Subject: Small walking humanoids for colleges, framework tender

Dear design office,

Our regional education authority buys laboratory equipment for technical colleges and universities. We are preparing a tender for a child-size humanoid robot on two legs, on which students will program walking, ball games, vision and speech. We expect to call off 1,000 a year.

It needs 22 driven axes. It must hold 0.5 kg in each outstretched hand, stand on one leg, crouch and rise, and see a ball half a metre ahead of its toes. On one 48 V battery it should walk for 1.2 hours at an average draw of 180 W. Staff change batteries between lessons without tools, and each pack must have its UN 38.3 transport report.

Our staff lift it by hand, so we ask for 19.5 kg with battery. It travels lying on its back with its arms at its sides, in our existing cases, which are 1,100 x 450 x 300 mm inside.

It works indoors on hall floors and artificial turf, at 10 to 35 °C. Students' robots fall over, often backwards. That must not damage the battery or trip the emergency stop, which a supervisor walking behind the robot must be able to strike with a palm. Between lessons it sits on a chair; it need not stand with the power off.

Bids are compared on purchase price plus five years of repairs. We aim at 12,000 euros each. A college technician should be able to change a joint drive with ordinary hand tools.

We assume a bidder with its own assembly hall, machine shop and electronics test, and the usual suppliers for castings, sheet metal, mouldings, printed parts, forgings, extrusions, rubber, springs, circuit boards and surface treatment.

Kind regards,
Equipment Procurement

The designer's answer:

**What standing, crouching and reaching ask of the joints**

1. **Load cases.** I estimate 21.5 kg for the robot, plus 1 kg in its hands.
   - Crouching on one leg with the thigh level, about 20.3 kg acts 192 mm from the knee: 20.3 x 9.81 x 0.192 = 38 N m.
   - Standing on one leg, the trunk, head and arms hang 96 mm from the hip and the other leg 192 mm. That is about 21 N m at hip roll.
   - Tipping onto the toe edge takes 221 N x 0.114 m = 25 N m at the ankle.
   - An arm stretched out forward, with 0.5 kg at 380 mm from the shoulder's pitch axis, needs 1.9 N m for the load and about 3.7 N m in all.

2. **Where the 22 axes go.** Six in each leg, four in each arm and two in the neck. A waist joint would have to take an axis from a limb or the neck. Six leg axes place a foot freely, and the neck must nod to find the ball, so the trunk stays rigid.

**Twenty drives at a tender price**

3. **Build the limb drives, buy the neck's.** Twenty complete actuators would be the largest item in the price. At 20,000 a year, our own turned housings round bought motors, gear sets and bearings are the cheaper route. All twenty use one driver board, and each size shares its gear cover and cap. The neck needs only two small units, so those are bought whole.

4. **Outrunner motors with two-stage planetary gears.** Strain-wave gears are shorter but cost more.

   | Drive | Ratio | Continuous / peak, N m | Need, N m |
   |---|---|---|---|
   | Knee | 25 | 30 / 60 | 38 on one leg, 19 on two |
   | Hip pitch | 25 | 15 / 30 | about 9 with the trunk leaning 30° forward |
   | Hip roll | 36 | 17.5 / 35 | 21 on one leg |
   | Each ankle drive | 36 | 10 / 20 | see 7 |
   | Arm | 20.25 | 4.4 / 14 | 3.7 |

   The knee's continuous value is limited to half its peak; its motor gives 1.44 x 25 x 0.9 = 32 N m. Hip roll is above its continuous value on one leg. Walking loads each side half the time, 21 x √0.5 = 15 N m effective, so the motor suits walking but not a long one-legged pose.

5. **Paired output bearings at hip roll and hip yaw.** The leg hangs on these two. Peak hip pitch and roll together tilt the yaw drive's output with √(30² + 35²) = 46 N m; the roll drive's sees less. Two crossed roller bearings side by side, good for 107 N m, take this; the other drives have one.

6. **No brakes.** The robot may sit when it is off, so twenty brakes would add mass and cost for nothing. It goes limp without power.

**Keeping the foot light and low**

7. **Ankle drives in the calf.** A 57 mm drive on the ankle axis, 38 mm above the floor, would reach down to 9.5 mm, where sole and foot plate already reach up to 15 mm. Its mass would also swing with the foot. Instead, two drives lie across the calf, one above the other, and work 29 mm cranks and push rods to a shaft behind the ankle. Together they pitch the foot; against each other they roll it. With the foot level they give about 40 N m of pitch at peak. With the toes 50° up, the levers shorten and leave about 30 N m, still above 25.

8. **A bowed long rod.** The upper crank's rod has to pass round the lower drive. Its centreline stands 31 mm off the line of force. With the foot level, 720 N gives about 235 MPa in the 10 x 6 section. With the toes fully down and the foot fully rolled, the crank's leverage shrinks, the force rises to 1,230 N and the stress to about 400 MPa. This calls for 7075.

**A trunk that takes falls**

9. **Hip drives back to back.** The two hip pitch drives fill a milled pelvis, with 3 mm between their caps. Above it, flat 5 mm plates form a box that carries the shoulders, neck and electronics. Plates are milled from stock without a pattern or mould and give each drive a flat seat. A cast box would need the same faces machined.

10. **Battery from behind.** A pack strapped to the back would stand out by its full 54 mm and need longer buffers. This one slides into a guide in the trunk, onto a floating connector, and two pinch latches hold it. Thirteen cells of 5 Ah hold about 234 Wh.

11. **Buffers, then stop, then battery.** Measured back from the hip axis, the rubber buffers end at 108 mm, the stop's 30 mm head at 97 and the pack at 92. A flat floor meets the buffers. Two 7075 rails lead the blow into the frame and carry the lifting handle. The handle ends at 96 mm, 23 mm above the stop's head, so a palm has to bear in below it to push the stop through its 4 mm of travel.

**Metal and plastic at 1,000 a year**

12. **Limb links milled from 7075.** Casting would save chips. But the shank's neck, where its side plate joins the spine, sees an estimated 260 MPa in a hard landing, still to be tested. A common cast aluminium yields near 200. The trunk plates, foot plates and upper arm sleeves are 6061.

13. **Moulded covers.** Thermoformed skins have no bosses or tongues, and printing is slow at this volume. Most covers are PC-ABS V0 with 0.8° of draft on their main faces and walls mostly near 2 mm. Forearms, handle and cable saddles are PA6-GF30, as they carry load.

**Cables across moving joints**

14. **One bus to each limb and one to the neck.** A wire from every drive to the trunk would put a thick bundle across the hips. Here 48 V and a CAN pair pass from drive to drive. The loops across the limb joints and the neck are tied on both sides, since the limb plugs have no latch.

**Making**
- Turned: drive housings, shafts, flanges, trim rings, pins.
- Milled: pelvis, plates, limb links, cranks, rods, ankle crosses.
- Moulded: covers, battery guide, handle, rubber hands; slides only where a hole, lug or hollow lies across the pull.
- Die-cut: soles, fork caps, microphone gasket. Laser-cut: camera window.
- Bought: motors, gears, bearings, neck actuators, battery, computer, camera, sensors, stop button, buffers, warning labels.

**Assembly and service**
1. Build and close each drive on the bench.
2. Fit the hip drives in the pelvis, then the waist, frame, electronics, battery guide, rails, shoulders and neck drive.
3. Hang each leg and arm on the trunk in sections built on the bench. Lay the cables before the covers close over them; ties that sit on a cover follow once it is on, as do the labels on the calf guards. Slide the rods on with the ankle level.
4. Fit the head frame, lay the last cables of trunk and head, close their shells, fit buffers and handle, and slide in the battery.
5. To change a drive: cut the cable ties on its covers, remove the covers, pull its plugs, and undo the output and housing screws with hexagon keys.

**Check against the brief**
- 22 axes: met.
- 0.5 kg a hand: torque met, 3.7 N m against 4.4 continuous. Gripping is missed: the hands are plain rubber balls, so the load has to be strapped on. Rubber hands with springy fingers that clamp it have to replace them; their hold is to be tested, and only 0.7 N m is left for their extra mass and reach.
- One leg, crouch and rise: torque met at peak; a long one-legged stand is not. For that, hip roll needs a drive with over 21 N m continuous. Balance to be tested.
- Ball half a metre ahead: met. With the head 49° down, the ball lies about 11° off the camera's axis, and stereo cameras see 20° or more below it.
- 1.2 hours at 48 V and 180 W: met on paper when new, 234 / 180 = 1.3 h; missed once aged to 80%, at 1.04 h. It needs 216 / 0.8 = 270 Wh of cells, to be tested on an aged pack.
- 19.5 kg: missed, by about a tenth. 2 kg, plus what the other changes add, has to come out of all milled and turned parts, as housings, pelvis and limb links can't lose that much alone; how thin they can go and still take a fall must be worked out.
- Case: met, about 952 x 367 x 220 mm.
- Backward fall: clearances met on a flat floor. How far the buffers give in a fall and sink into turf, against 11 mm to the stop's head, must be worked out; impact to be tested.
- Palm stop: missed for a flat palm, as its head stands only 1 mm proud of the handle above it and has to travel 4 mm. The handle and the rail ends that carry it, now at 93 mm, must end well short of 97 - 4 = 93 mm, with the back shell hollowed to let the handle in and their strength worked out again; the stop is then to be tested with a palm, buffers in place.
- 10 to 35 °C: drive heating to be tested.
- Turf: grip of the plain soles to be tested.
- Chair: the hip covers have skids to sit on; whether it stays seated when limp is to be tested.
- Battery change without tools: met, by the pinch latches. UN 38.3 report: to come from the pack's supplier.
- Drive change with hand tools: to be tested with a technician.
- 12,000 euros: not costed, nor are five years of repairs; both must be before we bid. Decisions 3, 4, 6, 9 and 13 serve it.

One weak spot can't stay: the joints have no hard stops, only the controller's limits, which are lost with a fault or the power. A limb or the neck could then trap a hand or tear its 48 V cable, so each joint needs a metal stop, sized for its peak torque and speed. A stop at the end of the present travel doesn't spare a finger behind the knee, where thigh and calf all but meet: a label with the hand-crushing sign on both sides of each calf, and the manual, tell people to keep their hands off while the robot has power. That isn't enough: the stop must come sooner, or the covers be cut back, to leave a finger the 25 mm of ISO 13854.

Two more stay open. The foot cover's screws lie under the bonded sole, which needs holes over them. The long rod passes the lower drive by only about 0.7 mm at one corner of pitch and roll; a peak pull straightens it there by over 1 mm, so it would touch. It needs a section deepened on the side away from the drive, also because 7075 bears only about 160 MPa in fatigue, and then its bow needs a fatigue test.

The model that follows still lacks the new hands, handle and joint stops, and is still 2 kg too heavy. We will release it only when all four, and the other changes named above, are put right.

design.py (build123d, millimetres) builds the pieces and their assembly, and ends with product, the parts list, where each made piece names the folder of its shop programs. Its other words: bodies: what moves as one, the first standing still; joins: how the copies of a body hold; joints: a tree, each at 0 in the pose drawn; loops: pins that close a linkage; couples: gears, screws, belts and cables; order: each copy with the way it comes from, and how far; show: about six seconds of the product at work; yearly: how many are made in a year; spec: the ratings, loads, sizes and flows of such a product; drives: what moves each axis; tools: tool points with their payload; balances: it walks, flies, swims or balances; harnesses: wires and cables with their ends, holds and runs, cut to length. Part 1 of 5:

FILE: design.py
"""Child-size biped humanoid with 22 driven axes, seated.

Every link has its own frame, as the robot stands: x to its left, y to its back, z up, the origin on the link's joint.
Limb pieces are drawn for the left side."""

import math
from dataclasses import dataclass, replace
from functools import cache

from build123d import *


# ---------------------------------------------------------------- skeleton
NECK_AT, NECK_RISE = (0, -6, 292), 33
SHOULDER_AT, SHOULDER_ROLL_AT = (77, 0, 261.5), (68, -2.5, -13.5)
TWIST_DROP, UPPER_ARM, FOREARM = 44, 122, 200
HIP_X, HIP_DROP = 96, 26
YAW_AT, KNEE_AT, SHANK, ANKLE_HEIGHT = (0, -12, -49), (0, 14, -117), 245, 38

RANGES = {"neck yaw": (-59, 59), "neck pitch": (-19, 49), "shoulder pitch": (-169, 69), "shoulder roll": (-4, 184),
          "arm twist": (-109, 109), "elbow": (-130, 0), "hip pitch": (-171, 126), "hip roll": (-22, 89),
          "hip yaw": (-59, 59), "knee": (0, 127), "ankle pitch": (-50, 20), "ankle roll": (-20, 20)}
LEAN, NECK_POSE = 33, (2, 17)
POSE = {"shoulder pitch": (17, 21), "shoulder roll": (-1, 10), "arm twist": (4, 3), "elbow": (-64, -45),
        "hip pitch": (-45, -46), "hip roll": (-11, -4), "hip yaw": (-1, -15), "knee": (59, 59)}
ARM_OUT = {"shoulder roll": 80}
MAKE_WAY = {"shoulder roll": {"shoulder pitch": -70}, "arm twist": ARM_OUT, "hip pitch": {"shoulder roll": 150, "hip roll": 85},
            "hip roll": {**ARM_OUT, "knee": -55}, "hip yaw": {**ARM_OUT, "hip roll": 65}}

# ---------------------------------------------------------------- standard parts
CAP_HEAD = {2: (3.8, 2, 1.5), 3: (5.5, 3, 2.5), 4: (7, 4, 3), 5: (8.5, 5, 4)}  # ISO 4762: head, its height, key
BUTTON_HEAD = {3: (5.7, 1.65, 2), 5: (9.5, 2.75, 3)}  # ISO 7380
HEADS = {"ISO4762": CAP_HEAD, "ISO7380": BUTTON_HEAD}
PITCH = {2: 0.4, 3: 0.5, 4: 0.7, 5: 0.8}
CLEARANCE = {2: 2.3, 3: 3.4, 4: 4.5, 5: 5.5}
COUNTERBORE = {2: 4.4, 3: 6.2, 4: 7.6, 5: 9.2}
BOND, PRESS, RACE_FIT, SLIP = 0.04, 0.02, 0.01, 0.04  # on diameter: a bonded seat, a press fit, a bearing's seat, a pilot
JOURNAL_FIT, KNURL = 0.005, 0.08  # on diameter: k5 in a miniature bearing; a knurl's crests over its hole
LEAD, SEAM = 0.3, 0.15  # lead-in chamfer; half the gap between two shells
LAP, LAP_PLAY = 2.5, 0.15  # how far a shell's tongue reaches past its seam, and its play
DRAFT, BORE_DRAFT, SHUT_OFF = 0.8, 0.6, 3  # degrees: on moulded pieces, in their deep bores, and where steel shuts on steel
SLOPE, BORE_SLOPE, SHUT_SLOPE = (math.tan(math.radians(angle)) for angle in (DRAFT, BORE_DRAFT, SHUT_OFF))
INSERT_D, INSERT_LENGTH, INSERT_BOSS, STANDOFF_HEX, STANDOFF_STUD = 4, 6, 7.4, 5.5, 5  # M3 heat-set insert, M3 hexagon standoff

TIE_MOUNT, TIE_TAB, TIE_SCREW_AT = 3.2, 1.4, 7  # screwed cable tie mount: height, its tab's thickness, its screw beside the cable
TIE_BAR, TIE_SLOT = 2, 1.8  # a moulded bridge's bar, and the tie's slot behind it

X, Y, Z = Vector(1, 0, 0), Vector(0, 1, 0), Vector(0, 0, 1)
CUT, KEEP = Mode.SUBTRACT, Mode.INTERSECT


# ---------------------------------------------------------------- features
def across(axis, at):
    """The sketch plane across an axis. Its coordinates are X: y, z; Y: x, z; Z: x, y."""
    return {"X": Plane.YZ.offset(at), "Y": Plane.XZ.offset(-at), "Z": Plane.XY.offset(at)}[axis]


def facing(at, out, up=None):
    """A face at a point that looks along out, with its y along up."""
    out = Vector(out)
    up = Vector(up) if up is not None else (Y if abs(out.Z) > 0.9 else Z)
    return Plane(at, x_dir=up.cross(out), z_dir=out)


def polar(radius, angle, centre=(0, 0)):
    return centre[0] + radius * math.cos(math.radians(angle)), centre[1] + radius * math.sin(math.radians(angle))


def bolt_circle(d, angles=range(0, 360, 60)):
    return [polar(d / 2, a) for a in angles]


def grid(us, vs):
    return [(u, v) for u in us for v in vs]


def both(size):
    return -size, size


def outline(*corners):
    """A polygon sketch; a third number rounds that corner."""
    points = [c[:2] for c in corners]
    if sum(a[0] * b[1] - a[1] * b[0] for a, b in zip(points, points[1:] + points[:1])) < 0:
        points.reverse()
    with BuildSketch(mode=Mode.PRIVATE) as shape:
        Polygon(*points, align=None)
        for u, v, radius in (c for c in corners if len(c) > 2):
            fillet(shape.vertices().sort_by_distance((u, v, 0))[0], radius)
    return shape.sketch


def panel(u0, u1, v0, v1, radius=0):
    """A rectangle between two pairs of limits."""
    return outline(*[(u, v, radius) if radius else (u, v) for u, v in ((u0, v0), (u1, v0), (u1, v1), (u0, v1))])


def disc(d, centre=(0, 0)):
    with BuildSketch(mode=Mode.PRIVATE) as shape:
        with Locations(centre):
            Circle(d / 2)
    return shape.sketch


def hull(*rounds):
    """Rounds (centre, diameter) in turn, anticlockwise, joined by their tangents."""
    ways = [math.degrees(math.atan2(b[1] - a[1], b[0] - a[0]) - math.acos((a_d - b_d) / 2 / math.dist(a, b)))
            for (a, a_d), (b, b_d) in zip(rounds, rounds[1:] + rounds[:1])]
    with BuildSketch(mode=Mode.PRIVATE) as shape:
        with BuildLine():
            arcs = [CenterArc(centre, d / 2, ways[n - 1], (ways[n] - ways[n - 1]) % 360) for n, (centre, d) in enumerate(rounds)]
            for n, arc in enumerate(arcs):
                Line(arcs[n - 1] @ 1, arc @ 0)
        make_face()
    return shape.sketch


def lever(a, a_d, b, b_d):
    """Two rounds joined by their tangents."""
    way = math.degrees(math.atan2(b[1] - a[1], b[0] - a[0]))
    spread = math.degrees(math.acos((a_d - b_d) / 2 / math.dist(a, b)))
    with BuildSketch(mode=Mode.PRIVATE) as shape:
        with BuildLine():
            near = ThreePointArc(*[polar(a_d / 2, way + t, a) for t in (spread, 180, -spread)])
            far = ThreePointArc(*[polar(b_d / 2, way + t, b) for t in (-spread, 0, spread)])
            Line(near @ 1, far @ 0)
            Line(far @ 1, near @ 0)
        make_face()
    return shape.sketch


def prism(sketch, axis, start, end, mode=Mode.ADD):
    """Extrudes a sketch along a named axis, or along the normal of a plane."""
    if isinstance(axis, Plane):
        extrude(axis.offset(start) * sketch, amount=end - start, dir=axis.z_dir, mode=mode)
    else:
        extrude(across(axis, start) * sketch, amount=end - start, dir={"X": X, "Y": Y, "Z": Z}[axis], mode=mode)


def drafted(sketch, axis, start, end, mode=Mode.ADD, angle=DRAFT):
    """The same for a mould: it has the sketch's size at the start, and narrows toward the end."""
    plane = axis.offset(start) if isinstance(axis, Plane) else across(axis, start)
    body = extrude(sketch, amount=abs(end - start), dir=Z, taper=angle, mode=Mode.PRIVATE).solid()
    backward = (end < start) != (isinstance(axis, str) and axis == "Y")
    add(plane * (body.mirror(Plane.XY) if backward else body), mode=mode)


def turn(profile, plane=Plane.XY, mode=Mode.ADD):
    """Revolves corners (radius, height) about the normal of a plane."""
    revolve(plane * (Plane.XZ * outline(*profile)), axis=Axis(plane.origin, plane.z_dir), mode=mode)


def sectors(profile, plane, angles, arc=20):
    """The same, but only through a short arc about each of these angles."""
    for angle in angles:
        revolve(plane * (Rot(0, 0, angle - arc / 2) * (Plane.XZ * outline(*profile))), axis=Axis(plane.origin, plane.z_dir), revolution_arc=arc)


def sleeve(outer, bore, z0, z1):
    return [(bore / 2, z0), (outer / 2, z0), (outer / 2, z1), (bore / 2, z1)]


def register(d, face, depth):
    """A bore behind a face, with its lead-in."""
    turn([(0, 0), (d / 2 + LEAD, 0), (d / 2, LEAD), (d / 2, depth), (0, depth)], face, CUT)


def oval(u0, u1, v0, v1, fullness, below=None, pull=0):
    """A closed curve between limits: fullness 2 is an ellipse, 6 nearly a rectangle; the lower half may differ.
    pull: 1 or -1, the way along u in which it narrows by the draft."""
    points = []
    for angle in range(45, 405, 15):
        c, s = polar(1, angle)
        n = below if below and s < 0 else fullness
        reach = (abs(c) ** n + abs(s) ** n) ** (-1 / n)
        u, v = (u0 + u1 + (u1 - u0) * reach * c) / 2, (v0 + v1 + (v1 - v0) * reach * s) / 2
        points.append(Vector(u, v - reach * s * pull * u * SLOPE))
    ways = [(points[i + 1] - points[i - 1]) * 2 / 3 - (points[i + 2] - points[i - 2]) / 12 for i in (0, 12)]
    halves = ((points[:13], ways), (points[12:] + points[:1], ways[::-1]))
    return Face(Wire([Edge.make_spline(through, ends, parameters=list(range(13)), scale=False) for through, ends in halves]))


def even(rows, count):
    """Rows at even steps, on curves that pass through the given ones without overshoot."""
    steps = [math.hypot(b[0] - a[0], max(abs(v - u) for u, v in zip(a[1:5], b[1:5]))) for a, b in zip(rows, rows[1:])]
    rates = [[(v - u) / h for u, v in zip(a, b)] for a, b, h in zip(rows, rows[1:], steps)]
    slopes = [rates[0], *([2 * p * q / (p + q) if p * q > 0 else 0 for p, q in zip(a, b)] for a, b in zip(rates, rates[1:])), rates[-1]]
    out = []
    for i in range(count):
        s, k = i * sum(steps) / (count - 1), 0
        while k < len(steps) - 1 and s > steps[k]:
            s, k = s - steps[k], k + 1
        t, h = s / steps[k], steps[k]
        out.append([(1 + 2 * t) * (1 - t) ** 2 * a + t * (1 - t) ** 2 * h * p + t * t * (3 - 2 * t) * b + t * t * (t - 1) * h * q
                    for a, b, p, q in zip(rows[k], rows[k + 1], slopes[k], slopes[k + 1])])
    return out


@cache
def skin(rows, axis, wall=0.0, count=12, pull=0):
    """A smooth body through rows (place, u0, u1, v0, v1, fullness); with a wall, the room inside it."""
    return Solid.make_loft([(across(axis, at) * oval(u0 + wall, u1 - wall, v0 + wall, v1 - wall, *n, pull=pull)).outer_wire()
                            for at, u0, u1, v0, v1, *n in even(rows, count)])


def half(axis, side, at=0.0, seam=SEAM):
    """Keeps what lies to one side of a seam."""
    prism(panel(-400, 400, -400, 400), axis, at + side * seam, at - side * 400, CUT)


def seam_band(outer, inner, at, axis="Y"):
    """The band between two bodies' sections at a seam, as a sketch."""
    plane = across(axis, at)
    with BuildSketch(mode=Mode.PRIVATE) as band:
        for body, mode in ((outer, Mode.ADD), (inner, CUT)):
            add([plane.to_local_coords(face) for face in (Face.make_rect(800, 800, plane) & body).faces()], mode=mode)
    return band.sketch


def other_hand(part):
    with BuildPart() as piece:
        mirror(part, about=Plane.YZ)
    return piece.part


@dataclass(frozen=True)
class Screws:
    """Like screws on one joint face. The face looks toward the heads, which bear grip above it."""
    d: float
    length: float
    grip: float
    face: Plane
    spots: list
    standard: str = "ISO4762"
    in_plastic: bool = False  # liquid thread lock cracks PC-ABS, so these are bought with a nylon patch

    @property
    def code(self):
        return f"{self.standard} M{self.d:g}x{self.length:g}"

    @property
    def name(self):
        kind = {"ISO4762": "Cap screw", "ISO7380": "Button screw"}[self.standard]
        return f"{kind} {self.code.split()[1]}, {'nylon patch' if self.in_plastic else 'thread lock'}"

    @property
    def depth(self):
        return self.length - self.grip + 3 * PITCH[self.d]

    def rounds(self, d, start, end, mode=Mode.ADD):
        prism(Sketch([disc(d, spot).face() for spot in self.spots]), self.face, start, end, mode)

    def cones(self, d, start, end, mode=Mode.ADD):
        """Moulded bosses or wells: d at the start, and wider by the draft toward the end."""
        for spot in self.spots:
            seat = self.face.shift_origin(self.face.from_local_coords((*spot, 0)))
            turn([(0, start), (d / 2, start), (d / 2 + abs(end - start) * SLOPE, end), (0, end)], seat, mode)

    def wells(self, depth):
        """Clearance holes at the bottom of moulded wells."""
        self.clear()
        self.cones(COUNTERBORE[self.d], self.grip, self.grip + depth, CUT)

    def insert_holes(self, depth, mode=CUT):
        """Tapered holes for heat-set inserts, cored down to the wall."""
        self.cones(INSERT_D - (2 * depth - INSERT_LENGTH) * SLOPE, -depth, 0, mode)

    def clear(self, sunk=0.0):
        """Clearance holes, with counterbores sunk so deep."""
        self.rounds(CLEARANCE[self.d], -1, self.grip, CUT)
        if sunk:
            self.rounds(COUNTERBORE[self.d], self.grip, self.grip + sunk, CUT)

    def tap(self, depth=None):
        self.rounds(self.d, -(depth or self.depth), 0.5, CUT)


def tie_screw(face, length=6):
    """The screw of a tie mount whose cable lies along the face's y."""
    return Screws(3, length, TIE_TAB, face, [(TIE_SCREW_AT, 0)], "ISO7380")


def tie_tunnel(face, depth, mode=Mode.ADD):
    """The tie's way under a moulded bridge; the core forms it through a window in the wall."""
    drafted(panel(-4, 4, -3, 3), face, -depth - 1, -TIE_BAR, mode, SHUT_OFF)


def tie_bridge(face, depth):
    """A bridge under a cable that lies along the face's y, so high over the inside of its wall."""
    drafted(panel(-2.5, 2.5, -5, 5, 1), face, 1 - depth, 0)
    tie_tunnel(face, depth, CUT)


def make_screw(standard, d, length):
    head, height, key = HEADS[standard][d]
    crown = [(head / 2, height * 0.9), (head * 0.45, height)] if standard == "ISO4762" else [(head / 2, height * 0.25), (head * 0.4, height * 0.7), (head * 0.25, height)]
    with BuildPart() as screw:
        turn([(0, -length), (d * 0.38, -length), (d / 2, d * 0.12 - length), (d / 2, 0), (head / 2, 0), *crown, (0, height)])
        prism(outline(*bolt_circle(key / math.cos(math.pi / 6))), "Z", height * 0.4, height, CUT)
    return screw.part


def make_insert():
    with BuildPart() as insert:
        turn(sleeve(INSERT_D, 3, -INSERT_LENGTH, 0))
    return insert.part


def standoff_screw(length):
    return Screws(3, 12, 5, Plane.XY.offset(length), [(0, 0)])


def make_standoff(length):
    with BuildPart() as standoff:
        prism(outline(*bolt_circle(STANDOFF_HEX / math.cos(math.pi / 6))), "Z", 0, length)
        prism(disc(3), "Z", -STANDOFF_STUD, 0)
        standoff_screw(length).tap()
    return standoff.part


def make_dowel(d, length):
    with BuildPart() as pin:  # ISO 2338 m6; its holes take the undersize dowel reamer
        turn([(0, 0), (d * 0.4, 0), (d / 2, d / 10), (d / 2, length - d / 10), (d * 0.4, length), (0, length)])
    return pin.part


def make_ring(outer, bore, length, edge=0.0):
    with BuildPart() as ring:
        turn(sleeve(outer, bore, 0, length))
        if edge:
            chamfer(ring.edges().filter_by(GeomType.CIRCLE), edge)
    return ring.part


# ================================================================ joint drives
# A drive's origin is its mounting face; the output looks along +z and the two sockets along +y.
CARRIER_THICK, GEAR_PLAY, CARRIER_BOSS, COVER_THICK, COVER_PITCH = 2, 0.4, 7, 2.5, 0.75
GREASE_GAP = 0.2  # a side: the gap seals round the rotor's hub and the output flange
WEB_THICK, END_WINDING, SHIELD_THICK, CAP_HEIGHT, CAP_FLOOR = 1.5, 2, 2.5, 7.5, {"Large": 2.5, "Small": 1.5}
SHAFT_D, SUN_SHANK, SUN_BORE, SPINDLE_D, KNURL_LENGTH = 8, 5, 2, 1.6, 4
ROTOR_BEARING_D, ROTOR_BEARING_WIDTH, ROTOR_BEARING_SPLIT = 16, 5, 10.6  # 688
SPIGOT_HEIGHT, KEY_D, KEY_LENGTH, KEY_DEPTH, SEAL_CORD, SEAL_STEP = 2, 4, 5, 1.5, 1.5, 1.2
POLES, LAMINATION = 28, 0.2  # of every motor: with so many poles, a thin back iron keeps the magnets' flux out of the housing
# The rotor's ring magnet has half the motor's poles: it gives 58 mT at its own sensor and no field on the axis, where the output's magnet gives 84.
# That magnet's 4 mT at the rotor's sensor shift the commutation by 8 electrical degrees at most.
ENCODER_POLES, POLE_RING, ROTOR_SENSOR_R = POLES // 2, (15, 1.5), 8
OUTPUT_MAGNET, MAGNET_CUP = (3, 2), (4.6, 6)  # diameter, length
BOARD_D, BOARD_FLAT, BOARD_THICK, BOARD_RECESS = 49, 17, 1.6, 39
BOARD_PAD, BOARD_RELIEF = 5, 1  # the board lies on three pads this wide and high, where it has no copper
BOARD_SPOTS = bolt_circle(43, (5, 175, 289))
PHASE_SPOTS, PHASE_PIN, PHASE_HOLE = bolt_circle(35, (233, 270, 307)), 1.2, 1.5
# The bus connectors are XT30 (2+2): a mated pair has no latch, and stays 0.7 inside the cap's back
XT30_WIDTH, XT30_HEIGHT, XT30_NOSE = 14, 5.2, 6
XT30_BACK, XT30_MOUTH, XT30_END = 4.1, 13.1, 23.1  # from the socket's pins to its back, its mouth and the plug's end
XT30_PINS, XT30_LEGS = ((-4.6, 0, 1.9), (0.4, 0, 1.9), (3.6, 0, 0.8), (5.6, 0, 0.8)), ((-5, 4.8, 1), (5, 4.8, 1))  # x, y and hole
PLUG_EXITS = {"Bus plug": facing((0, XT30_END, XT30_HEIGHT / 2), Y, -Z), "Elbow bus plug": facing((0, XT30_END - 3.5, XT30_HEIGHT), Z)}
SOCKET_X, SOCKET_Y, SOCKET_BAY = 8.4, 8.1, (17, 5)  # half the sockets' distance; y of their pins; half width and start of their bay
DRIVE_SOCKETS = [facing((x, SOCKET_Y, BOARD_THICK), Z) for x in both(SOCKET_X)]
CAP_TIE = (15, -1)  # where a large cap takes a tie mount, to its left or right
CAP_ANGLES, COVER_ANGLES = (35, 145, 235, 305), {"Large": (342, 54, 126, 198), "Small": (0, 180)}


@dataclass(frozen=True)
class Gears:
    """A bought two-stage planetary set with one ring gear."""
    name: str
    module: float
    ring: int  # teeth
    suns: tuple  # teeth, first stage and output stage
    faces: tuple  # width of the planets
    planets: tuple

    length = property(lambda g: sum(g.faces) + 2 * (CARRIER_THICK + GEAR_PLAY))
    ratio = property(lambda g: g.stage(0) * g.stage(1))

    def stage(self, n):
        return 1 + self.ring / self.suns[n]

    def sun_d(self, n):
        return self.module * self.suns[n]

    def orbit(self, n):
        return self.module * (self.ring + self.suns[n]) / 2

    def add_planets(self, n, carrier):
        """The planets of a stage at their pitch circles, behind their carrier."""
        for spot in bolt_circle(self.orbit(n), range(30, 390, 360 // self.planets[n])):
            prism(disc(self.orbit(n) - self.sun_d(n) - 0.2, spot), "Z", carrier - self.faces[n], carrier)


@dataclass(frozen=True)
class Drive:
    name: str
    size: str  # drives of one size share bearing, gear cover and cap
    flange: str
    motor: str
    gears: Gears
    d: float
    nose_d: float  # pilot in the link that carries it
    nose: float
    top: float  # outer side of the output bearing
    out: float  # face of the output flange
    bearing: tuple  # bore, outside, width, roller circle, roller
    rows: int  # how many of these stand side by side
    flange_d: float
    spigot_d: float
    centre: float  # the screw that clamps the carrier to the flange
    mount: tuple  # screw, circle, depth
    output: tuple  # screw, circle
    dowel: tuple  # diameter, radius
    pins: tuple  # the carrier's pins in the flange: diameter, circle
    closing: tuple  # screw, circle
    room_d: float
    hub_d: float  # of the rotor, in the gear cover; wider than the sun's tooth tips
    stator: tuple  # outside, bore
    rotor: tuple  # outside, inside of the back iron, air gap
    stack: float

    gear_front = property(lambda k: k.top - k.rows * k.bearing[2])
    first_carrier = property(lambda k: k.gear_front - CARRIER_THICK - k.gears.faces[1] - GEAR_PLAY)
    gear_rear = property(lambda k: k.gear_front - k.gears.length)
    sun_seat = property(lambda k: k.gear_rear - 0.5)
    motor_front = property(lambda k: k.gear_rear - COVER_THICK)
    web = property(lambda k: k.motor_front - 0.5 - WEB_THICK)
    stack_front = property(lambda k: k.web - 0.5 - END_WINDING)
    stack_rear = property(lambda k: k.stack_front - k.stack)
    rear = property(lambda k: k.stack_rear - END_WINDING - 1.5)
    tail = property(lambda k: k.rear - 1)
    magnet = property(lambda k: k.rear - 0.8)
    board = property(lambda k: k.rear - SHIELD_THICK)
    end = property(lambda k: k.board - CAP_HEIGHT)
    hub_front = property(lambda k: k.web - 0.5)
    key_z = property(lambda k: k.gear_front - 5)
    waists = property(lambda k: [(47, -9.5, k.motor_front + 2), (53, k.motor_front + 2, k.rear + 7)] if k.size == "Small"
                      else [(78, -11.5, k.rear + 8)])  # diameter, from, to
    key_root = property(lambda k: k.bearing[1] / 2 - KEY_DEPTH)
    thread_d = property(lambda k: k.bearing[1] + 2)
    seal_d = property(lambda k: k.bearing[1] - 2 * SEAL_CORD)
    boss_d = property(lambda k: k.centre + 3)
    pin_spots = property(lambda k: bolt_circle(k.pins[1], (30, 150, 270)))
    cap_screws = property(lambda k: Screws(k.closing[0], 12, 10 - k.closing[0], facing((0, 0, k.rear), -Z), bolt_circle(k.closing[1], CAP_ANGLES)))
    board_screws = property(lambda k: Screws(2, 5, BOARD_THICK, facing((0, 0, k.board), -Z), BOARD_SPOTS))
    centre_screw = property(lambda k: Screws(k.centre, 10, 4.5, facing((0, 0, k.gear_front + CARRIER_BOSS), Z), [(0, 0)]))

    def mounting(self, seat, grip):
        """The screws that hold the housing in its link."""
        return Screws(self.mount[0], grip + 6, grip, seat, bolt_circle(self.mount[1]))

    def coupling(self, face, grip):
        """The screws that hold a link on the output flange."""
        return Screws(self.output[0], 12 if self.size == "Large" else grip + 6, grip, face, bolt_circle(self.output[1]))

    def locate(self, face):
        """Cuts the seats of the flange's spigot and dowel into a link."""
        register(self.spigot_d, face, SPIGOT_HEIGHT + 0.5)
        prism(disc(self.dowel[0] + 0.1, (0, self.dowel[1])), face, 0, 3.5, CUT)


# Flank pressure at peak torque, MPa: knee 1500, hip roll 1400, hip yaw and ankles 1240, arms 1200
HIP = Drive("Hip", "Large", "Large", "Hip", Gears("Large", 0.6, 96, (24, 24), (3.8, 6.4), (3, 3)), d=88, nose_d=72, nose=22, top=20, out=25,
            bearing=(40, 65, 10, 52, 3.8), rows=1, flange_d=50, spigot_d=12, centre=5, mount=(4, 80, 9.2), output=(5, 32), dowel=(4, 17), pins=(6, 24),
            closing=(3, 81), room_d=74, hub_d=17, stator=(64, 30), rotor=(72, 68, 0.4), stack=8)
KNEE = replace(HIP, name="Knee", motor="Knee", stack=16)
LEG = Drive("Leg", "Small", "Small", "Leg", Gears("Leg", 0.4, 84, (12, 24), (3.8, 6.4), (3, 4)), d=57, nose_d=40, nose=1, top=-2, out=5.5,
            bearing=(25, 41, 8, 32.7, 3), rows=1, flange_d=32, spigot_d=10, centre=4, mount=(3, 49, 7.5), output=(4, 20), dowel=(3, 13), pins=(5, 16),
            closing=(2, 53.2), room_d=49.5, hub_d=12, stator=(43, 22), rotor=(48.5, 46, 0.3), stack=10)
# The whole leg hangs on hip yaw and hip roll: each has a matched pair of bearings, good for 107 N m of tilt where the drives give 46
YAW = replace(LEG, name="Yaw", flange="Middle", nose_d=44, nose=9, top=6, out=11, rows=2, spigot_d=12, centre=5, mount=(3, 52, 7.5), output=(4, 19), dowel=(3, 10.5))
ROLL = replace(YAW, name="Roll", motor="Roll", gears=replace(LEG.gears, name="Roll", faces=(4.4, 8.8)), stack=15)
ARM = replace(LEG, name="Arm", motor="Arm", gears=replace(LEG.gears, name="Arm", suns=(24, 24), planets=(3, 3)), stack=6)
DRIVES = {k.name: k for k in (HIP, KNEE, LEG, YAW, ROLL, ARM)}


def housing_profile(k):
    """Outside and inside, each from the output end to the rear."""
    nose, body, seat, room = (k.nose_d - SLIP) / 2, (k.d - SLIP) / 2, k.bearing[1] / 2, k.room_d / 2
    mouth, lip, groove = k.flange_d / 2 + GREASE_GAP, k.bearing[3] / 2 + 1.5, seat + 1.2
    outside = [(nose - LEAD, k.nose), (nose, k.nose - LEAD), (nose, 0), (body - LEAD, 0), (body, -LEAD), (body, k.rear)]
    inside = [(mouth, k.nose), (mouth, k.top + 0.5), (lip, k.top + 0.5), (lip, k.top), (seat, k.top), (seat, k.gear_rear + 2.5 + LEAD),
              (seat + LEAD, k.gear_rear + 2.5), (groove, k.gear_rear + 2.5), (groove, k.gear_rear + 0.5), (k.thread_d / 2, k.gear_rear + 0.5),
              (k.thread_d / 2, k.motor_front), (room, k.motor_front), (room, k.rear + 0.2), (room + 0.2, k.rear)]
    return outside, inside


def make_housing(k):
    outside, inside = housing_profile(k)
    with BuildPart() as housing:
        turn(outside + inside[::-1])
        for waist in k.waists:
            turn(sleeve(k.d + 2, *waist), mode=CUT)
        k.mounting(Plane.XY, 2).tap(k.mount[2])
        k.cap_screws.tap()
        prism(disc(KEY_D - PRESS, (0, k.key_z)), "Y", -k.d, -k.key_root, CUT)  # for the pin that keys the ring gear
    return housing.part


def flange_profile(k):
    spigot, collar, stem = (k.spigot_d - SLIP) / 2, k.flange_d / 2, (k.bearing[0] + RACE_FIT) / 2
    tip, tail, boss = k.out + SPIGOT_HEIGHT, k.gear_front, k.gear_front + CARRIER_BOSS
    outside = [(spigot - LEAD, tip), (spigot, tip - LEAD), (spigot, k.out), (collar, k.out), (collar, k.top), (stem, k.top),
               (stem, tail + LEAD), (stem - LEAD, tail)]
    well, hole, room, head = COUNTERBORE[k.centre] / 2, CLEARANCE[k.centre] / 2, k.boss_d / 2 + 0.1, boss + k.centre_screw.grip
    return outside, [(well, tip), (well, head), (hole, head), (hole, boss + 0.5), (room, boss + 0.5), (room, tail)]


def make_output_flange(k):
    """The carrier seats flat on its stem. The bearing's inner rings are pressed on with retaining compound, captive between collar and carrier."""
    outside, inside = flange_profile(k)
    with BuildPart() as flange:
        turn(outside + inside[::-1])
        k.coupling(Plane.XY.offset(k.out), 3).tap()
        prism(disc(k.dowel[0] - PRESS, (0, k.dowel[1])), "Z", k.out - 5.2, k.out, CUT)
        for spot in k.pin_spots:
            register(k.pins[0], facing((*spot, k.gear_front), Z), 5)
    return flange.part


def make_bearing_ring(k, outer):
    """Crossed roller bearing with a rubbing seal on each side; the rollers are drawn as a ridge on the inner ring."""
    bore, outside, width, circle, roller = k.bearing
    mid, p, h = width / 2, circle / 2, roller * 0.707
    with BuildPart() as ring:
        if outer:
            turn([(p + 0.25, 0), (outside / 2, 0), (outside / 2, width), (p + 0.25, width), (p + 0.25, mid + h), (p + 0.25 + h, mid), (p + 0.25, mid - h)])
        else:
            turn([(bore / 2, 0), (p - 0.25, 0), (p - 0.25, mid - h), (p, mid - h), (p + h, mid), (p, mid + h), (p - 0.25, mid + h), (p - 0.25, width), (bore / 2, width)])
        chamfer(ring.edges().filter_by(GeomType.CIRCLE).group_by(SortBy.RADIUS)[-1 if outer else 0], width * 0.05)
        turn(sleeve(outside + 0.8, outside - 0.8, width * 0.48, width * 0.52), mode=CUT)  # the split
    return ring.part


def make_ring_gear(k):
    """Its slot runs over the housing's pin, which clocks it and leaves it free to slide onto the output bearing."""
    rim, bore, step = (k.bearing[1] - BOND) / 2, k.gears.module * k.gears.ring / 2 + 0.1, k.gear_rear + SEAL_STEP
    slot = [(KEY_D / 2 + 0.8, k.gear_front), ((KEY_D + SLIP) / 2, k.gear_front - 1.5), ((KEY_D + SLIP) / 2, k.key_z - KEY_D / 2 - 1)]
    with BuildPart() as ring:
        turn([(bore, k.gear_front), (rim - LEAD, k.gear_front), (rim, k.gear_front - 1), (rim, step), (k.seal_d / 2, step),
              (k.seal_d / 2, k.gear_rear), (bore, k.gear_rear)])
        prism(outline(*slot, *[(-x, z) for x, z in slot[::-1]]), "Y", -k.d, 0.2 - k.key_root, CUT)
    return ring.part


def make_planet_carriers(k):
    """The output carrier. Its spindle runs through both hollow suns, and brings the joint's angle to the board."""
    z, pin = k.gear_front, (k.pins[0] + PRESS) / 2
    with BuildPart() as carrier:
        prism(disc(k.bearing[3] - 1), "Z", z - CARRIER_THICK, z)
        k.gears.add_planets(1, z - CARRIER_THICK)
        turn([(0, z), (k.boss_d / 2, z), (k.boss_d / 2, z + CARRIER_BOSS - 0.5), (k.boss_d / 2 - 0.5, z + CARRIER_BOSS), (0, z + CARRIER_BOSS)])
        for spot in k.pin_spots:  # the boss enters first, then these find their holes
            turn([(0, 0), (pin, 0), (pin, 3.7), (pin - 0.5, 4.5), (0, 4.5)], facing((*spot, z), Z))
        prism(disc(SPINDLE_D), "Z", k.magnet + OUTPUT_MAGNET[1], z - CARRIER_THICK)
        k.centre_screw.tap()
    return carrier.part


def make_first_carrier(k):
    """It floats between the motor's sun and the output stage, whose sun it bears."""
    z, gears = k.first_carrier, k.gears
    with BuildPart() as carrier:
        prism(disc(gears.orbit(0) + 12 * gears.module + 2), "Z", z - CARRIER_THICK, z)
        gears.add_planets(0, z - CARRIER_THICK)
        prism(disc(gears.sun_d(1) - 0.2), "Z", z, k.gear_front - CARRIER_THICK - 0.1)
        prism(disc(SUN_BORE), "Z", k.gear_rear, k.gear_front, CUT)
    return carrier.part


def make_sun_gear(k):
    """The knurl ends within the rotor's hub; under the bearings the shank is a slip fit."""
    face, tip, d = k.sun_seat, k.first_carrier - CARRIER_THICK - 0.2, k.gears.sun_d(0) - 0.2
    with BuildPart() as sun:
        prism(disc(SUN_SHANK + KNURL), "Z", face - KNURL_LENGTH, face)
        prism(Sketch([disc(0.6, spot).face() for spot in bolt_circle(SUN_SHANK + 0.3, range(0, 360, 30))]), "Z", face - KNURL_LENGTH, face, CUT)  # straight knurl
        prism(disc(SUN_SHANK - PRESS), "Z", face - 10, face - KNURL_LENGTH)
        chamfer(sun.edges().sort_by(Axis.Z)[0], LEAD)
        prism(disc(max(d, SUN_SHANK + 2)), "Z", face, k.gear_rear)
        prism(disc(d), "Z", k.gear_rear, tip)
        prism(disc(SUN_BORE), "Z", face - 10, tip, CUT)
    return sun.part


def gear_cover_profile(k):
    rim, bore = k.thread_d / 2, k.hub_d / 2 + GREASE_GAP
    return [(rim - LEAD, COVER_THICK), (rim, COVER_THICK - LEAD), (rim, 0)], [(bore, COVER_THICK), (bore, 0)]


def make_gear_cover(k):
    """Screwed home with thread lock while the ring gear's retaining compound is wet, it clamps that gear and the output bearing against the housing's lip."""
    outside, inside = gear_cover_profile(k)
    with BuildPart() as cover:
        turn(outside + inside[::-1])
        for spot in bolt_circle(k.thread_d - 13, (0, 180)):  # for a pin spanner
            prism(disc(3.4, spot), "Z", 0, 1.5, CUT)
    return cover.part


def make_gear_seal(k):
    with BuildPart() as seal:
        Torus((k.seal_d + SEAL_CORD) / 2, SEAL_CORD / 2)
    return seal.part


def magnet_cup_profile():
    (d, length), (magnet, depth) = MAGNET_CUP, OUTPUT_MAGNET
    return [(d / 2, 0), (d / 2, length)], [((magnet + 0.05) / 2, 0), ((magnet + 0.05) / 2, depth), ((SPINDLE_D + 0.05) / 2, depth), ((SPINDLE_D + 0.05) / 2, length)]


def make_magnet_cup():
    """Centres the output's magnet on the spindle."""
    outside, inside = magnet_cup_profile()
    with BuildPart() as cup:
        turn(outside + inside[::-1])
    return cup.part


def rotor_shaft_profile(k):
    hub, rim, journal, face = k.hub_d / 2, (k.rotor[1] - BOND) / 2, (SHAFT_D + JOURNAL_FIT) / 2, k.web + WEB_THICK
    outside = [(hub - LEAD, k.sun_seat), (hub, k.sun_seat - LEAD), (hub, face), (rim, face), (rim, k.web + LEAD), (rim - LEAD, k.web), (5, k.web),
               (5, k.hub_front), (journal, k.hub_front), (journal, k.tail + LEAD), (journal - LEAD, k.tail)]
    return outside, [(SUN_SHANK / 2, k.sun_seat), (SUN_SHANK / 2, k.tail)]


def make_rotor_shaft(k):
    outside, inside = rotor_shaft_profile(k)
    with BuildPart() as shaft:
        turn(outside + inside[::-1])
    return shaft.part


def make_rotor(k):
    """Back iron with its ring of magnets, running outside the stator. A shoulder in it seats on the shaft's web, and squares it."""
    outside, iron, magnets, mouth = k.rotor[0] / 2, k.rotor[1] / 2, k.stator[0] / 2 + k.rotor[2], k.web + WEB_THICK
    with BuildPart() as rotor:
        turn([(iron, mouth), (outside, mouth), (outside, k.stack_rear), (magnets, k.stack_rear), (magnets, k.web), (iron, k.web)])
    return rotor.part


def make_stator(k):
    """Stack, end windings, and the three phase pins that reach the board."""
    outside, bore = k.stator[0] / 2, k.stator[1] / 2
    front, rear = k.stack_front + END_WINDING, k.stack_rear - END_WINDING
    with BuildPart() as stator:
        turn([(bore, k.stack_front), (bore + 1.5, k.stack_front), (bore + 1.5, front), (outside - 1, front), (outside - 1, k.stack_front),
              (outside, k.stack_front), (outside, k.stack_rear), (outside - 1, k.stack_rear), (outside - 1, rear), (bore + 1.5, rear),
              (bore + 1.5, k.stack_rear), (bore + LEAD, k.stack_rear), (bore, k.stack_rear + LEAD)])
        for spot in PHASE_SPOTS:
            prism(disc(PHASE_PIN, spot), k.board_screws.face, k.board - rear, BOARD_THICK + 0.8)
    return stator.part


def end_shield_profile(k):
    hub, step, pilot, rim = (k.stator[1] - BOND) / 2, k.stator[1] / 2 + 1, (k.room_d - SLIP) / 2, (k.d - 0.2) / 2
    seat = (ROTOR_BEARING_D + BOND / 2) / 2  # the bearings are bonded, as a hot hub would lose a press fit
    floor, recess, pocket = k.hub_front - 2 * ROTOR_BEARING_WIDTH, k.rear - 0.5, k.tail + POLE_RING[1] + 0.25
    outside = [(hub - LEAD, k.hub_front), (hub, k.hub_front - LEAD), (hub, k.stack_rear), (step, k.stack_rear), (step, k.rear + 1),
               (pilot - LEAD, k.rear + 1), (pilot, k.rear + 1 - LEAD), (pilot, k.rear), (rim, k.rear), (rim, k.board)]
    inside = [(seat + LEAD, k.hub_front), (seat, k.hub_front - LEAD), (seat, floor), (seat - 1, floor), (seat - 1, pocket),
              (POLE_RING[0] / 2 + 0.5, pocket), (POLE_RING[0] / 2 + 0.5, recess), (BOARD_RECESS / 2, recess), (BOARD_RECESS / 2, k.board)]
    return outside, inside


def make_end_shield(k):
    """Carries the stator on its hub, the rotor bearings inside it, and the board behind."""
    outside, inside = end_shield_profile(k)
    with BuildSketch() as relief:
        add(disc(BOARD_D + 0.2))
        for x, y in BOARD_SPOTS:
            add(lever((x, y), BOARD_PAD, (2 * x, 2 * y), BOARD_PAD), mode=CUT)
        fillet([v for v in relief.vertices() if math.hypot(v.X, v.Y) > BOARD_D / 2], 2.2)
    with BuildPart() as shield:
        turn(outside + inside[::-1])
        prism(relief.sketch, k.board_screws.face, -BOARD_RELIEF, 0, CUT)
        k.cap_screws.clear()
        k.board_screws.tap()
        for spot in PHASE_SPOTS:
            prism(disc(2.6, spot), k.board_screws.face, -SHIELD_THICK - 1, -1, CUT)
    return shield.part


def make_drive_cap(k):
    screws, (bay, bay_start) = k.cap_screws, SOCKET_BAY
    with BuildPart() as cap:
        prism(disc(k.d - 0.2), "Z", 0, CAP_HEIGHT)
        prism(disc(k.room_d), "Z", 0, CAP_HEIGHT - CAP_FLOOR[k.size], CUT)
        prism(panel(-bay, bay, bay_start, k.d, 2.2), "Z", 0, CAP_HEIGHT, CUT)
        for angle, spot in zip(CAP_ANGLES, screws.spots):
            prism(disc(CLEARANCE[screws.d], spot), "Z", 0, CAP_HEIGHT, CUT)
            prism(lever(spot, COUNTERBORE[screws.d], polar(k.d, angle), COUNTERBORE[screws.d]), "Z", CAP_HEIGHT - screws.d, CAP_HEIGHT, CUT)
        for spot in bolt_circle(k.closing[1], COVER_ANGLES[k.size]):  # tapped, for a knee disc or a barrel cover
            prism(disc(screws.d, spot), "Z", 0, CAP_HEIGHT, CUT)
        if k.size == "Large":
            for x in both(CAP_TIE[0]):
                tie_screw(facing((x, CAP_TIE[1], CAP_HEIGHT), Z, X)).tap()
    return cap.part


def make_driver_board():
    with BuildPart() as board:
        prism(disc(BOARD_D), "Z", 0, BOARD_THICK)
        prism(panel(-BOARD_D, BOARD_D, BOARD_FLAT, BOARD_D), "Z", 0, BOARD_THICK, CUT)
        for d, spots in ((2.2, BOARD_SPOTS), (PHASE_HOLE, PHASE_SPOTS)):
            for spot in spots:
                prism(disc(d, spot), "Z", 0, BOARD_THICK, CUT)
        for seat in DRIVE_SOCKETS:
            socket_holes(seat)
    return board.part


def socket_holes(seat):
    for x, y, hole in XT30_PINS + XT30_LEGS:
        prism(disc(hole, (x, y)), seat, -BOARD_THICK, 0, CUT)


def plug_nose(mode=Mode.ADD):
    """Its two cut corners let the plug go in one way only."""
    wall, cut = 0.6, 1.2
    x, top = XT30_WIDTH / 2 - wall, XT30_HEIGHT - wall
    prism(outline((x, wall), (x, top), (cut - x, top), (-x, top - cut), (-x, wall + cut), (cut - x, wall)), "Y", XT30_MOUTH - XT30_NOSE, XT30_MOUTH, mode)


def make_bus_socket():  # drawn on its board
    with BuildPart() as socket:
        prism(panel(*both(XT30_WIDTH / 2), XT30_BACK, XT30_MOUTH), "Z", 0, XT30_HEIGHT)
        plug_nose(CUT)
        for x, y, hole in XT30_PINS + XT30_LEGS:
            r = 0.3 * hole
            prism(panel(y - r, y + r, -BOARD_THICK - 1, XT30_HEIGHT / 2), "X", x - r, x + r)
            prism(panel(y - r, XT30_BACK + 2, XT30_HEIGHT / 2 - r, XT30_HEIGHT / 2 + r), "X", x - r, x + r)
    return socket.part


def make_bus_plug(heel):  # drawn in its socket
    with BuildPart() as plug:
        prism(outline((XT30_MOUTH, 0), (XT30_END, 0, heel), (XT30_END, XT30_HEIGHT, 0.5), (XT30_MOUTH, XT30_HEIGHT)), "X", *both(XT30_WIDTH / 2))
        plug_nose()
    return plug.part


# The neck takes two small bought actuators
SERVO_D, SERVO_LENGTH, SERVO_NOSE, SERVO_FLANGE, SERVO_OUT = 44, 36, 28, 25, 5.5
SERVO_MOUNT, SERVO_OUTPUT = bolt_circle(37, (45, 135, 225, 315)), bolt_circle(17, (45, 135, 225, 315))
SERVO_SOCKET = (5.5, 15, -31)  # the mouths of its two sockets


def make_neck_actuator_case():
    with BuildPart() as case:
        turn([(0, -SERVO_LENGTH), (SERVO_D / 2, -SERVO_LENGTH), (SERVO_D / 2, 0), ((SERVO_NOSE - SLIP) / 2, 0), ((SERVO_NOSE - SLIP) / 2, 1),
              (SERVO_FLANGE / 2 + 0.05, 1), (SERVO_FLANGE / 2 + 0.05, -6), (0, -6)])
        prism(panel(-12, 12, SERVO_SOCKET[1], SERVO_D), "Z", -SERVO_LENGTH, SERVO_SOCKET[2] + 4, CUT)
        Screws(3, 8, 2, Plane.XY, SERVO_MOUNT).tap()
    return case.part


def make_neck_actuator_output():
    with BuildPart() as output:
        prism(disc(SERVO_FLANGE), "Z", -5.95, SERVO_OUT)
        Screws(3, 8, 2, Plane.XY.offset(SERVO_OUT), SERVO_OUTPUT).tap()
    return output.part


# ================================================================ trunk (origin on the hip pitch axis)
PELVIS_X, PELVIS_Y, PELVIS_TOP, PELVIS_BOTTOM, CHEEK = 35, 52, 50, -55, 5
CHEEK_EDGE = 1.2  # the chamfer round a cheek
PELVIS_WALL, LOBE_D, LOBE_SPOTS = 3.5, 12.6, (polar(47.2, -77), polar(47.8, -58), polar(47.4, -40))  # the bore reaches into its corners
WAIST_X, WAIST_Y, BELLY, FLOOR = 34, 31, 68, 73
PLATE, CROSS_Y, FRAME_TOP = 5, 30, 284  # frame plates
SIDE_X, SHOULDER_Z = SHOULDER_AT[0], SHOULDER_AT[2]
CROSS_MID, CROSS_OUT = CROSS_Y + PLATE / 2, CROSS_Y + PLATE
ARM_CABLE_AT = (17, 219)  # y and z where an arm's cable leaves the trunk

HIP_SEAT = facing((PELVIS_X, 0, 0), X)
SHOULDER_SEAT = facing(SHOULDER_AT, X, -Z)
NECK_SEAT = facing((0, NECK_AT[1], FRAME_TOP), Z)
HIP_MOUNT, SHOULDER_MOUNT = HIP.mounting(HIP_SEAT, 4), ARM.mounting(SHOULDER_SEAT, 2)
HIP_MOUNT = replace(HIP_MOUNT, length=12, grip=CHEEK)
NECK_MOUNT = Screws(3, 8, 2, NECK_SEAT, SERVO_MOUNT)
CHEEK_SCREWS = Screws(4, 12, CHEEK, HIP_SEAT, [(-47, 45), (47, 45), (-44, -23), (44, -23), (0, -49.5)])
WAIST_SCREWS = Screws(5, 30, FLOOR - PELVIS_TOP, facing((0, 0, PELVIS_TOP), Z), grid(both(27), both(24)))
FOOT_OF_PLATE = facing((0, 0, FLOOR), -Z)
SIDE_BASE_SCREWS = Screws(3, 8, 2, FOOT_OF_PLATE, grid(both(SIDE_X + PLATE / 2), (-11, 0, 11)))
CROSS_BASE_SCREWS = Screws(3, 8, 2, FOOT_OF_PLATE, grid((-50, -41, 41, 50), both(CROSS_MID)))
SIDE_SCREWS = Screws(3, 12, PLATE, facing((SIDE_X, 0, 0), X), grid(both(CROSS_MID), (226, 246, 266)), "ISO7380")
DECK_SCREWS = Screws(3, 8, 2, facing((0, 0, FRAME_TOP), Z), grid(both(19), both(CROSS_MID)))

# Equipment
SPACER = 6
WAIST_TIE = facing((28, 7, PELVIS_TOP), Z, -X)
PLATE_TIES = {"flank": facing((60, CROSS_Y, 220), -Y, -X), "nape": facing((6, CROSS_OUT, 278.5), Y, -Z)}
STOP_TIE = facing((-30, CROSS_Y, 214), -Y, -Z)
POWER_BOARD, POWER_Z, POWER_HOLES = (116, 92), 151, grid(both(53), both(35))
POWER_SOCKETS = {"battery": ("J1", -3, 1), "left leg": ("J2", 10, -1), "right leg": ("J3", -10, -1), "left arm": ("J4", 39, 1), "right arm": ("J5", -39, 1),
                 "neck": ("J6", 20, 1), "computer": ("J7", -29, -1), "data": ("J8", 31, -1), "stop": ("J9", -22, 1)}  # x, and the upper or lower edge
PEG_D, PEG_PITCH, PEG_INSET = 3, 4.7, 4.6  # Micro-Fit 3.0 right-angle header
OUTLET_INSET = 8.92  # from the board's edge to the outlets' pins, as a Micro-Fit 3.0 header asks
LEG_SOCKETS = {name: facing((x, edge * (POWER_BOARD[1] / 2 - OUTLET_INSET), BOARD_THICK), Z, Y * edge) for name, (_, x, edge) in POWER_SOCKETS.items() if "leg" in name}
POWER_FACE = facing((0, -CROSS_OUT, POWER_Z), -Y)
POWER_SCREWS = Screws(3, 12, SPACER + BOARD_THICK, POWER_FACE, POWER_HOLES)
COMPUTER, COMPUTER_Z = (100, 79, 36), 135  # width, height, depth with heat sink and fan
COMPUTER_SCREWS = Screws(3, 12, PLATE, facing((0, -CROSS_Y, COMPUTER_Z), -Y), grid(both(43), both(29)))
IMU_AT, IMU_SIZE = (-48, -52), (24, 22, 10)
IMU_SCREWS = Screws(3, 8, 3, facing((*IMU_AT, FLOOR), Z), grid(both(16), [0]))
SPEAKER_AT, SPEAKER_D = (50, -51), 28
MIC_Z, MIC_SIZE, MIC_GASKET, MIC_HOLE, MIC_PORTS = 274, (50, 14, 5), 1.5, 3.5, range(-18, 19, 12)
MIC_SEAT = facing((0, -66, MIC_Z), (0, *polar(1, -44)))  # a flat inside the chest
BATTERY_X, BATTERY_Z, BATTERY_Y = 44, (92, 248), (38, 92)  # 13 cells 21700 in rows of 7 and 6 take 151 x 40; board and socket lie in front of them
GUIDE_PLAY, GUIDE_WALL, GUIDE_END, GUIDE_CHEEK, GUIDE_BLEND = 0.25, 2.7, 66, 73, 1.2
LATCH_Z, LATCH_ARM, LATCH_BARB, LATCH_CATCH = (158, 182), 2, 2, 67  # the pack's two pinch latches: z, thickness, barb, y of its square face
FINGER_X, FINGER_Z, CHEEK_Z = 61, (153, 187), (149, 191)  # a finger's well beside each latch, and the guide's cheek under it
DOCK_Z, DOCK_NOSE, DOCK_DEPTH, DOCK_LEAD = 205, (11, 5), 8, 1.5
GUIDE_SCREWS = Screws(3, 8, 3, facing((0, CROSS_OUT, 0), Y), grid(both(52), (130, 205)), in_plastic=True)
DOCK_SCREWS = Screws(3, 8, 3, facing((0, CROSS_Y, DOCK_Z), -Y), grid(both(19), [0]))
PANEL_Y, PANEL_X, PANEL_Z = 69, 44, (252, 284)
STOP_AT, STOP_D, PORT_AT = (-26, 268), 16, (26, 268)  # x and z on the back
# The mushroom stands 5 beyond the battery's back and 11 inside the buffers, clear of a flat floor; a flat palm still meets the handle before the stop is home
STOP_HEAD, STOP_RISE, STOP_TRAVEL, STOP_DEPTH = (30, 18), 28, 4, 20
# A rail stands on each side of the pack. Its horns pass the back shell and end beyond the pack: two bear a buffer, the third the handle.
RAIL_X, RAIL_THICK, RAIL_FOOT, RAIL_BACK, HORN_END = 53, 7, 46, 58, 93
HORN_WIDTH, BUFFER_Z, BUFFER, HANDLE_HORN = 14, (119, 232), (15, 15), (255, 281)
HORNS = (*((z - HORN_WIDTH / 2, z + HORN_WIDTH / 2) for z in BUFFER_Z), HANDLE_HORN)

RAIL_SCREWS = Screws(4, 16, RAIL_FOOT - CROSS_OUT, facing((0, CROSS_OUT, 0), Y), grid(both(RAIL_X), (85, 247)))
BUFFER_STUDS = Screws(4, 10, 0, facing((0, HORN_END, 0), Y), grid(both(RAIL_X), BUFFER_Z))
HANDLE_Y, HANDLE_GRIP, HANDLE_LEG, HANDLE_WALL = (80, 96), (306, 321), 11, 3
HANDLE_SCREWS = Screws(4, 10, 3.5, facing((RAIL_X + RAIL_THICK / 2, 0, 0), X), grid([sum(HANDLE_Y) / 2], (260, 276)), in_plastic=True)

# Shell rows: z, half width, front, back, corner radius
CHEST_LOWER = ((FLOOR + 1.2, 87, -73, 74, 20), (150, 92, -85, 79, 22), (229, 96, -92, 82, 24))
CHEST_UPPER = (CHEST_LOWER[-1], (254, 96, -84, 80, 24), (274, 96, -71, 75, 22), (287, 95, -57, 69, 20), (295, 90, -45, 62, 18),
               (300, 80, -35, 56, 16), (303, 60, -25, 50, 12))
SHELL_WALL, SHELL_SEAM, SHOULDER_HOLE, NECK_HOLE = 2.2, 8, 60, 38
BREAST_X, BREAST_SUNK, FLANK_Y, FLANK_STEP = 47, 0.9, -25, 0.6
COLLAR, COLLAR_FLOOR = (31, 55, 16), 292.5  # the dip round the neck: half widths below and above, height
CHEST_STANDOFFS, CHEST_SCREW_X = {92: 25, 205: 40}, 66  # length at each height
CHEST_SCREWS = Screws(3, 12, PLATE, facing((0, -CROSS_OUT, 0), Y), grid(both(CHEST_SCREW_X), CHEST_STANDOFFS))
CHEST_SEATS = {length: replace(CHEST_SCREWS, face=CHEST_SCREWS.face.offset(-length), spots=grid(both(CHEST_SCREW_X), [z])) for z, length in CHEST_STANDOFFS.items()}
BACK_SCREWS = {"rails": Screws(3, 8, 3, facing((0, RAIL_BACK, 0), Y), grid(both(RAIL_X), [96]), in_plastic=True),
               "plate": Screws(3, 8, 3, facing((0, CROSS_OUT, 0), Y), grid(both(64), [237]), in_plastic=True)}
RIB_Z, RIB_THICK, RIB_PLAY = [99.5 + 36 * n for n in range(4)], 1, 0.5  # ribs that back the flanks against the side plates


def pelvis_outline():
    return outline((-PELVIS_Y, PELVIS_BOTTOM, 44), (PELVIS_Y, PELVIS_BOTTOM, 44), (PELVIS_Y, PELVIS_TOP, 5), (-PELVIS_Y, PELVIS_TOP, 5))


def make_pelvis():
    with BuildPart() as pelvis:
        prism(pelvis_outline(), "X", -PELVIS_X, PELVIS_X)
        prism(disc(HIP.d + 0.6), "X", -PELVIS_X, PELVIS_X, CUT)
        prism(panel(-20, 20, -22, 22, 7), "Z", 30, PELVIS_TOP, CUT)  # way to the sockets
        for side in (1, -1):
            replace(CHEEK_SCREWS, face=facing((side * PELVIS_X, 0, 0), X * side)).tap()
            for lobe in (panel(side * 15, side * (PELVIS_Y - PELVIS_WALL), -15, 39, LOBE_D / 2), hull(*[((side * y, z), LOBE_D) for y, z in LOBE_SPOTS[::side]])):
                prism(lobe, "X", -PELVIS_X, PELVIS_X, CUT)
        for screw in (tie_screw(WAIST_TIE), opposite(tie_screw(WAIST_TIE))):
            screw.tap()
        WAIST_SCREWS.tap(9.8)
    return pelvis.part


def make_pelvis_cheek():
    with BuildPart() as cheek:
        prism(pelvis_outline(), HIP_SEAT, 0, CHEEK)
        chamfer(cheek.edges().group_by(Axis.X)[-1], CHEEK_EDGE)
        register(HIP.nose_d, HIP_SEAT, CHEEK)
        HIP_MOUNT.clear()
        CHEEK_SCREWS.clear()
    return cheek.part


def make_waist_block():
    with BuildPart() as waist:
        prism(panel(-WAIST_X, WAIST_X, -WAIST_Y, WAIST_Y, 7), "Z", PELVIS_TOP, BELLY)
        prism(panel(-21, 21, -26, 26, 7), "Z", PELVIS_TOP, BELLY, CUT)
        prism(panel(-40, 40, -2, 18), "Z", PELVIS_TOP, BELLY - 4, CUT)  # the leg cables leave here
        WAIST_SCREWS.clear()
    return waist.part


def chest_section(width, front, back, corner, wall=0.0, sunk=0.0, step=0.0):
    """A flat breast with its sunk panel, swept-back flanks with a step, and a back that narrows to the battery."""
    w, f, b, r = width - wall, front + wall, back - wall, corner - wall
    crease = max(FLANK_Y, front + width / 10 + corner + 2)
    flank = w - (14 - crease) * SLOPE
    breast = [(BREAST_X - 2, f + sunk), (BREAST_X, f)] if sunk else []
    ledge = [(flank - step, crease - 1), (flank, crease)] if step else []
    right = [*breast, (min(BREAST_X + 2, 0.57 * width), f, 10), (w - step - (14 - front) * SLOPE, f + width / 10, r), *ledge,
             (w, 14, 30), (w - 0.42 * (b - 14), b, r * 0.7)]
    return outline(*right, *[(-c[0], *c[1:]) for c in right[::-1]])


def belly_slope(wall=0.0):
    """The back rises from the belly plate."""
    return outline((43 - 2 * wall, FLOOR), (23 - 2 * wall, FLOOR - 10), (120, FLOOR - 10), (120 - 2 * wall, FLOOR + 38.5))


def make_belly_plate():
    with BuildPart() as plate:
        prism(chest_section(*CHEST_LOWER[0][1:], wall=1), "Z", BELLY, FLOOR)
        prism(panel(-100, 100, 42, 100), "Z", BELLY, FLOOR, CUT)
        prism(panel(-20, 20, -26, 22, 7), "Z", BELLY, FLOOR, CUT)  # cable way
        for pocket in (panel(-72, -38, -26, 26, 7), panel(38, 72, -26, 26, 7), panel(-24, 30, -66, -40, 7)):
            prism(pocket, "Z", BELLY + 2.5, FLOOR, CUT)
        for spot in [SPEAKER_AT] + [polar(7, a, SPEAKER_AT) for a in range(0, 360, 60)]:  # sound holes
            prism(disc(4.5, spot), "Z", BELLY, FLOOR, CUT)
        WAIST_SCREWS.clear()
        SIDE_BASE_SCREWS.clear(3)
        CROSS_BASE_SCREWS.clear(3)
        IMU_SCREWS.tap(7)
    return plate.part


def make_side_plate():
    with BuildPart() as plate:
        right = [(16, FLOOR), (16, 185, 30), (CROSS_OUT + 1, 216, 8), (CROSS_OUT + 1, 274, 6), (20, 290, 6)]
        prism(outline(*right, *[(-c[0], *c[1:]) for c in right[::-1]]), "X", SIDE_X, SIDE_X + PLATE)
        register(ARM.nose_d, SHOULDER_SEAT, PLATE)
        prism(lever((0, 98), 14, (0, 190), 14), "X", SIDE_X, SIDE_X + PLATE, CUT)
        prism(lever((-ARM_CABLE_AT[0], ARM_CABLE_AT[1]), 15, ARM_CABLE_AT, 15), "X", SIDE_X, SIDE_X + PLATE, CUT)
        SHOULDER_MOUNT.clear(3)
        SIDE_SCREWS.clear()
        SIDE_BASE_SCREWS.tap()
    return plate.part


def make_front_plate():
    with BuildPart() as plate:
        right = [(72, FLOOR), (72, 210, 10), (SIDE_X, 218), (SIDE_X, 276), (69, FRAME_TOP)]
        prism(outline(*right, *[(-c[0], *c[1:]) for c in right[::-1]]), "Y", -CROSS_OUT, -CROSS_Y)
        for window in (panel(-37, 37, 60, 94, 8), panel(-35, 35, 104, 196, 8), panel(-63, 63, 212, 271, 8)):
            prism(window, "Y", -CROSS_OUT, -CROSS_Y, CUT)
        for x in both(55):
            prism(panel(x - 8, x + 8, 124, 178, 7), "Y", -CROSS_OUT, -CROSS_Y, CUT)
        for screws in (SIDE_SCREWS, replace(SIDE_SCREWS, face=facing((-SIDE_X, 0, 0), -X)), CROSS_BASE_SCREWS, DECK_SCREWS, POWER_SCREWS):
            screws.tap()
        COMPUTER_SCREWS.clear()
        CHEST_SCREWS.clear()
    return plate.part
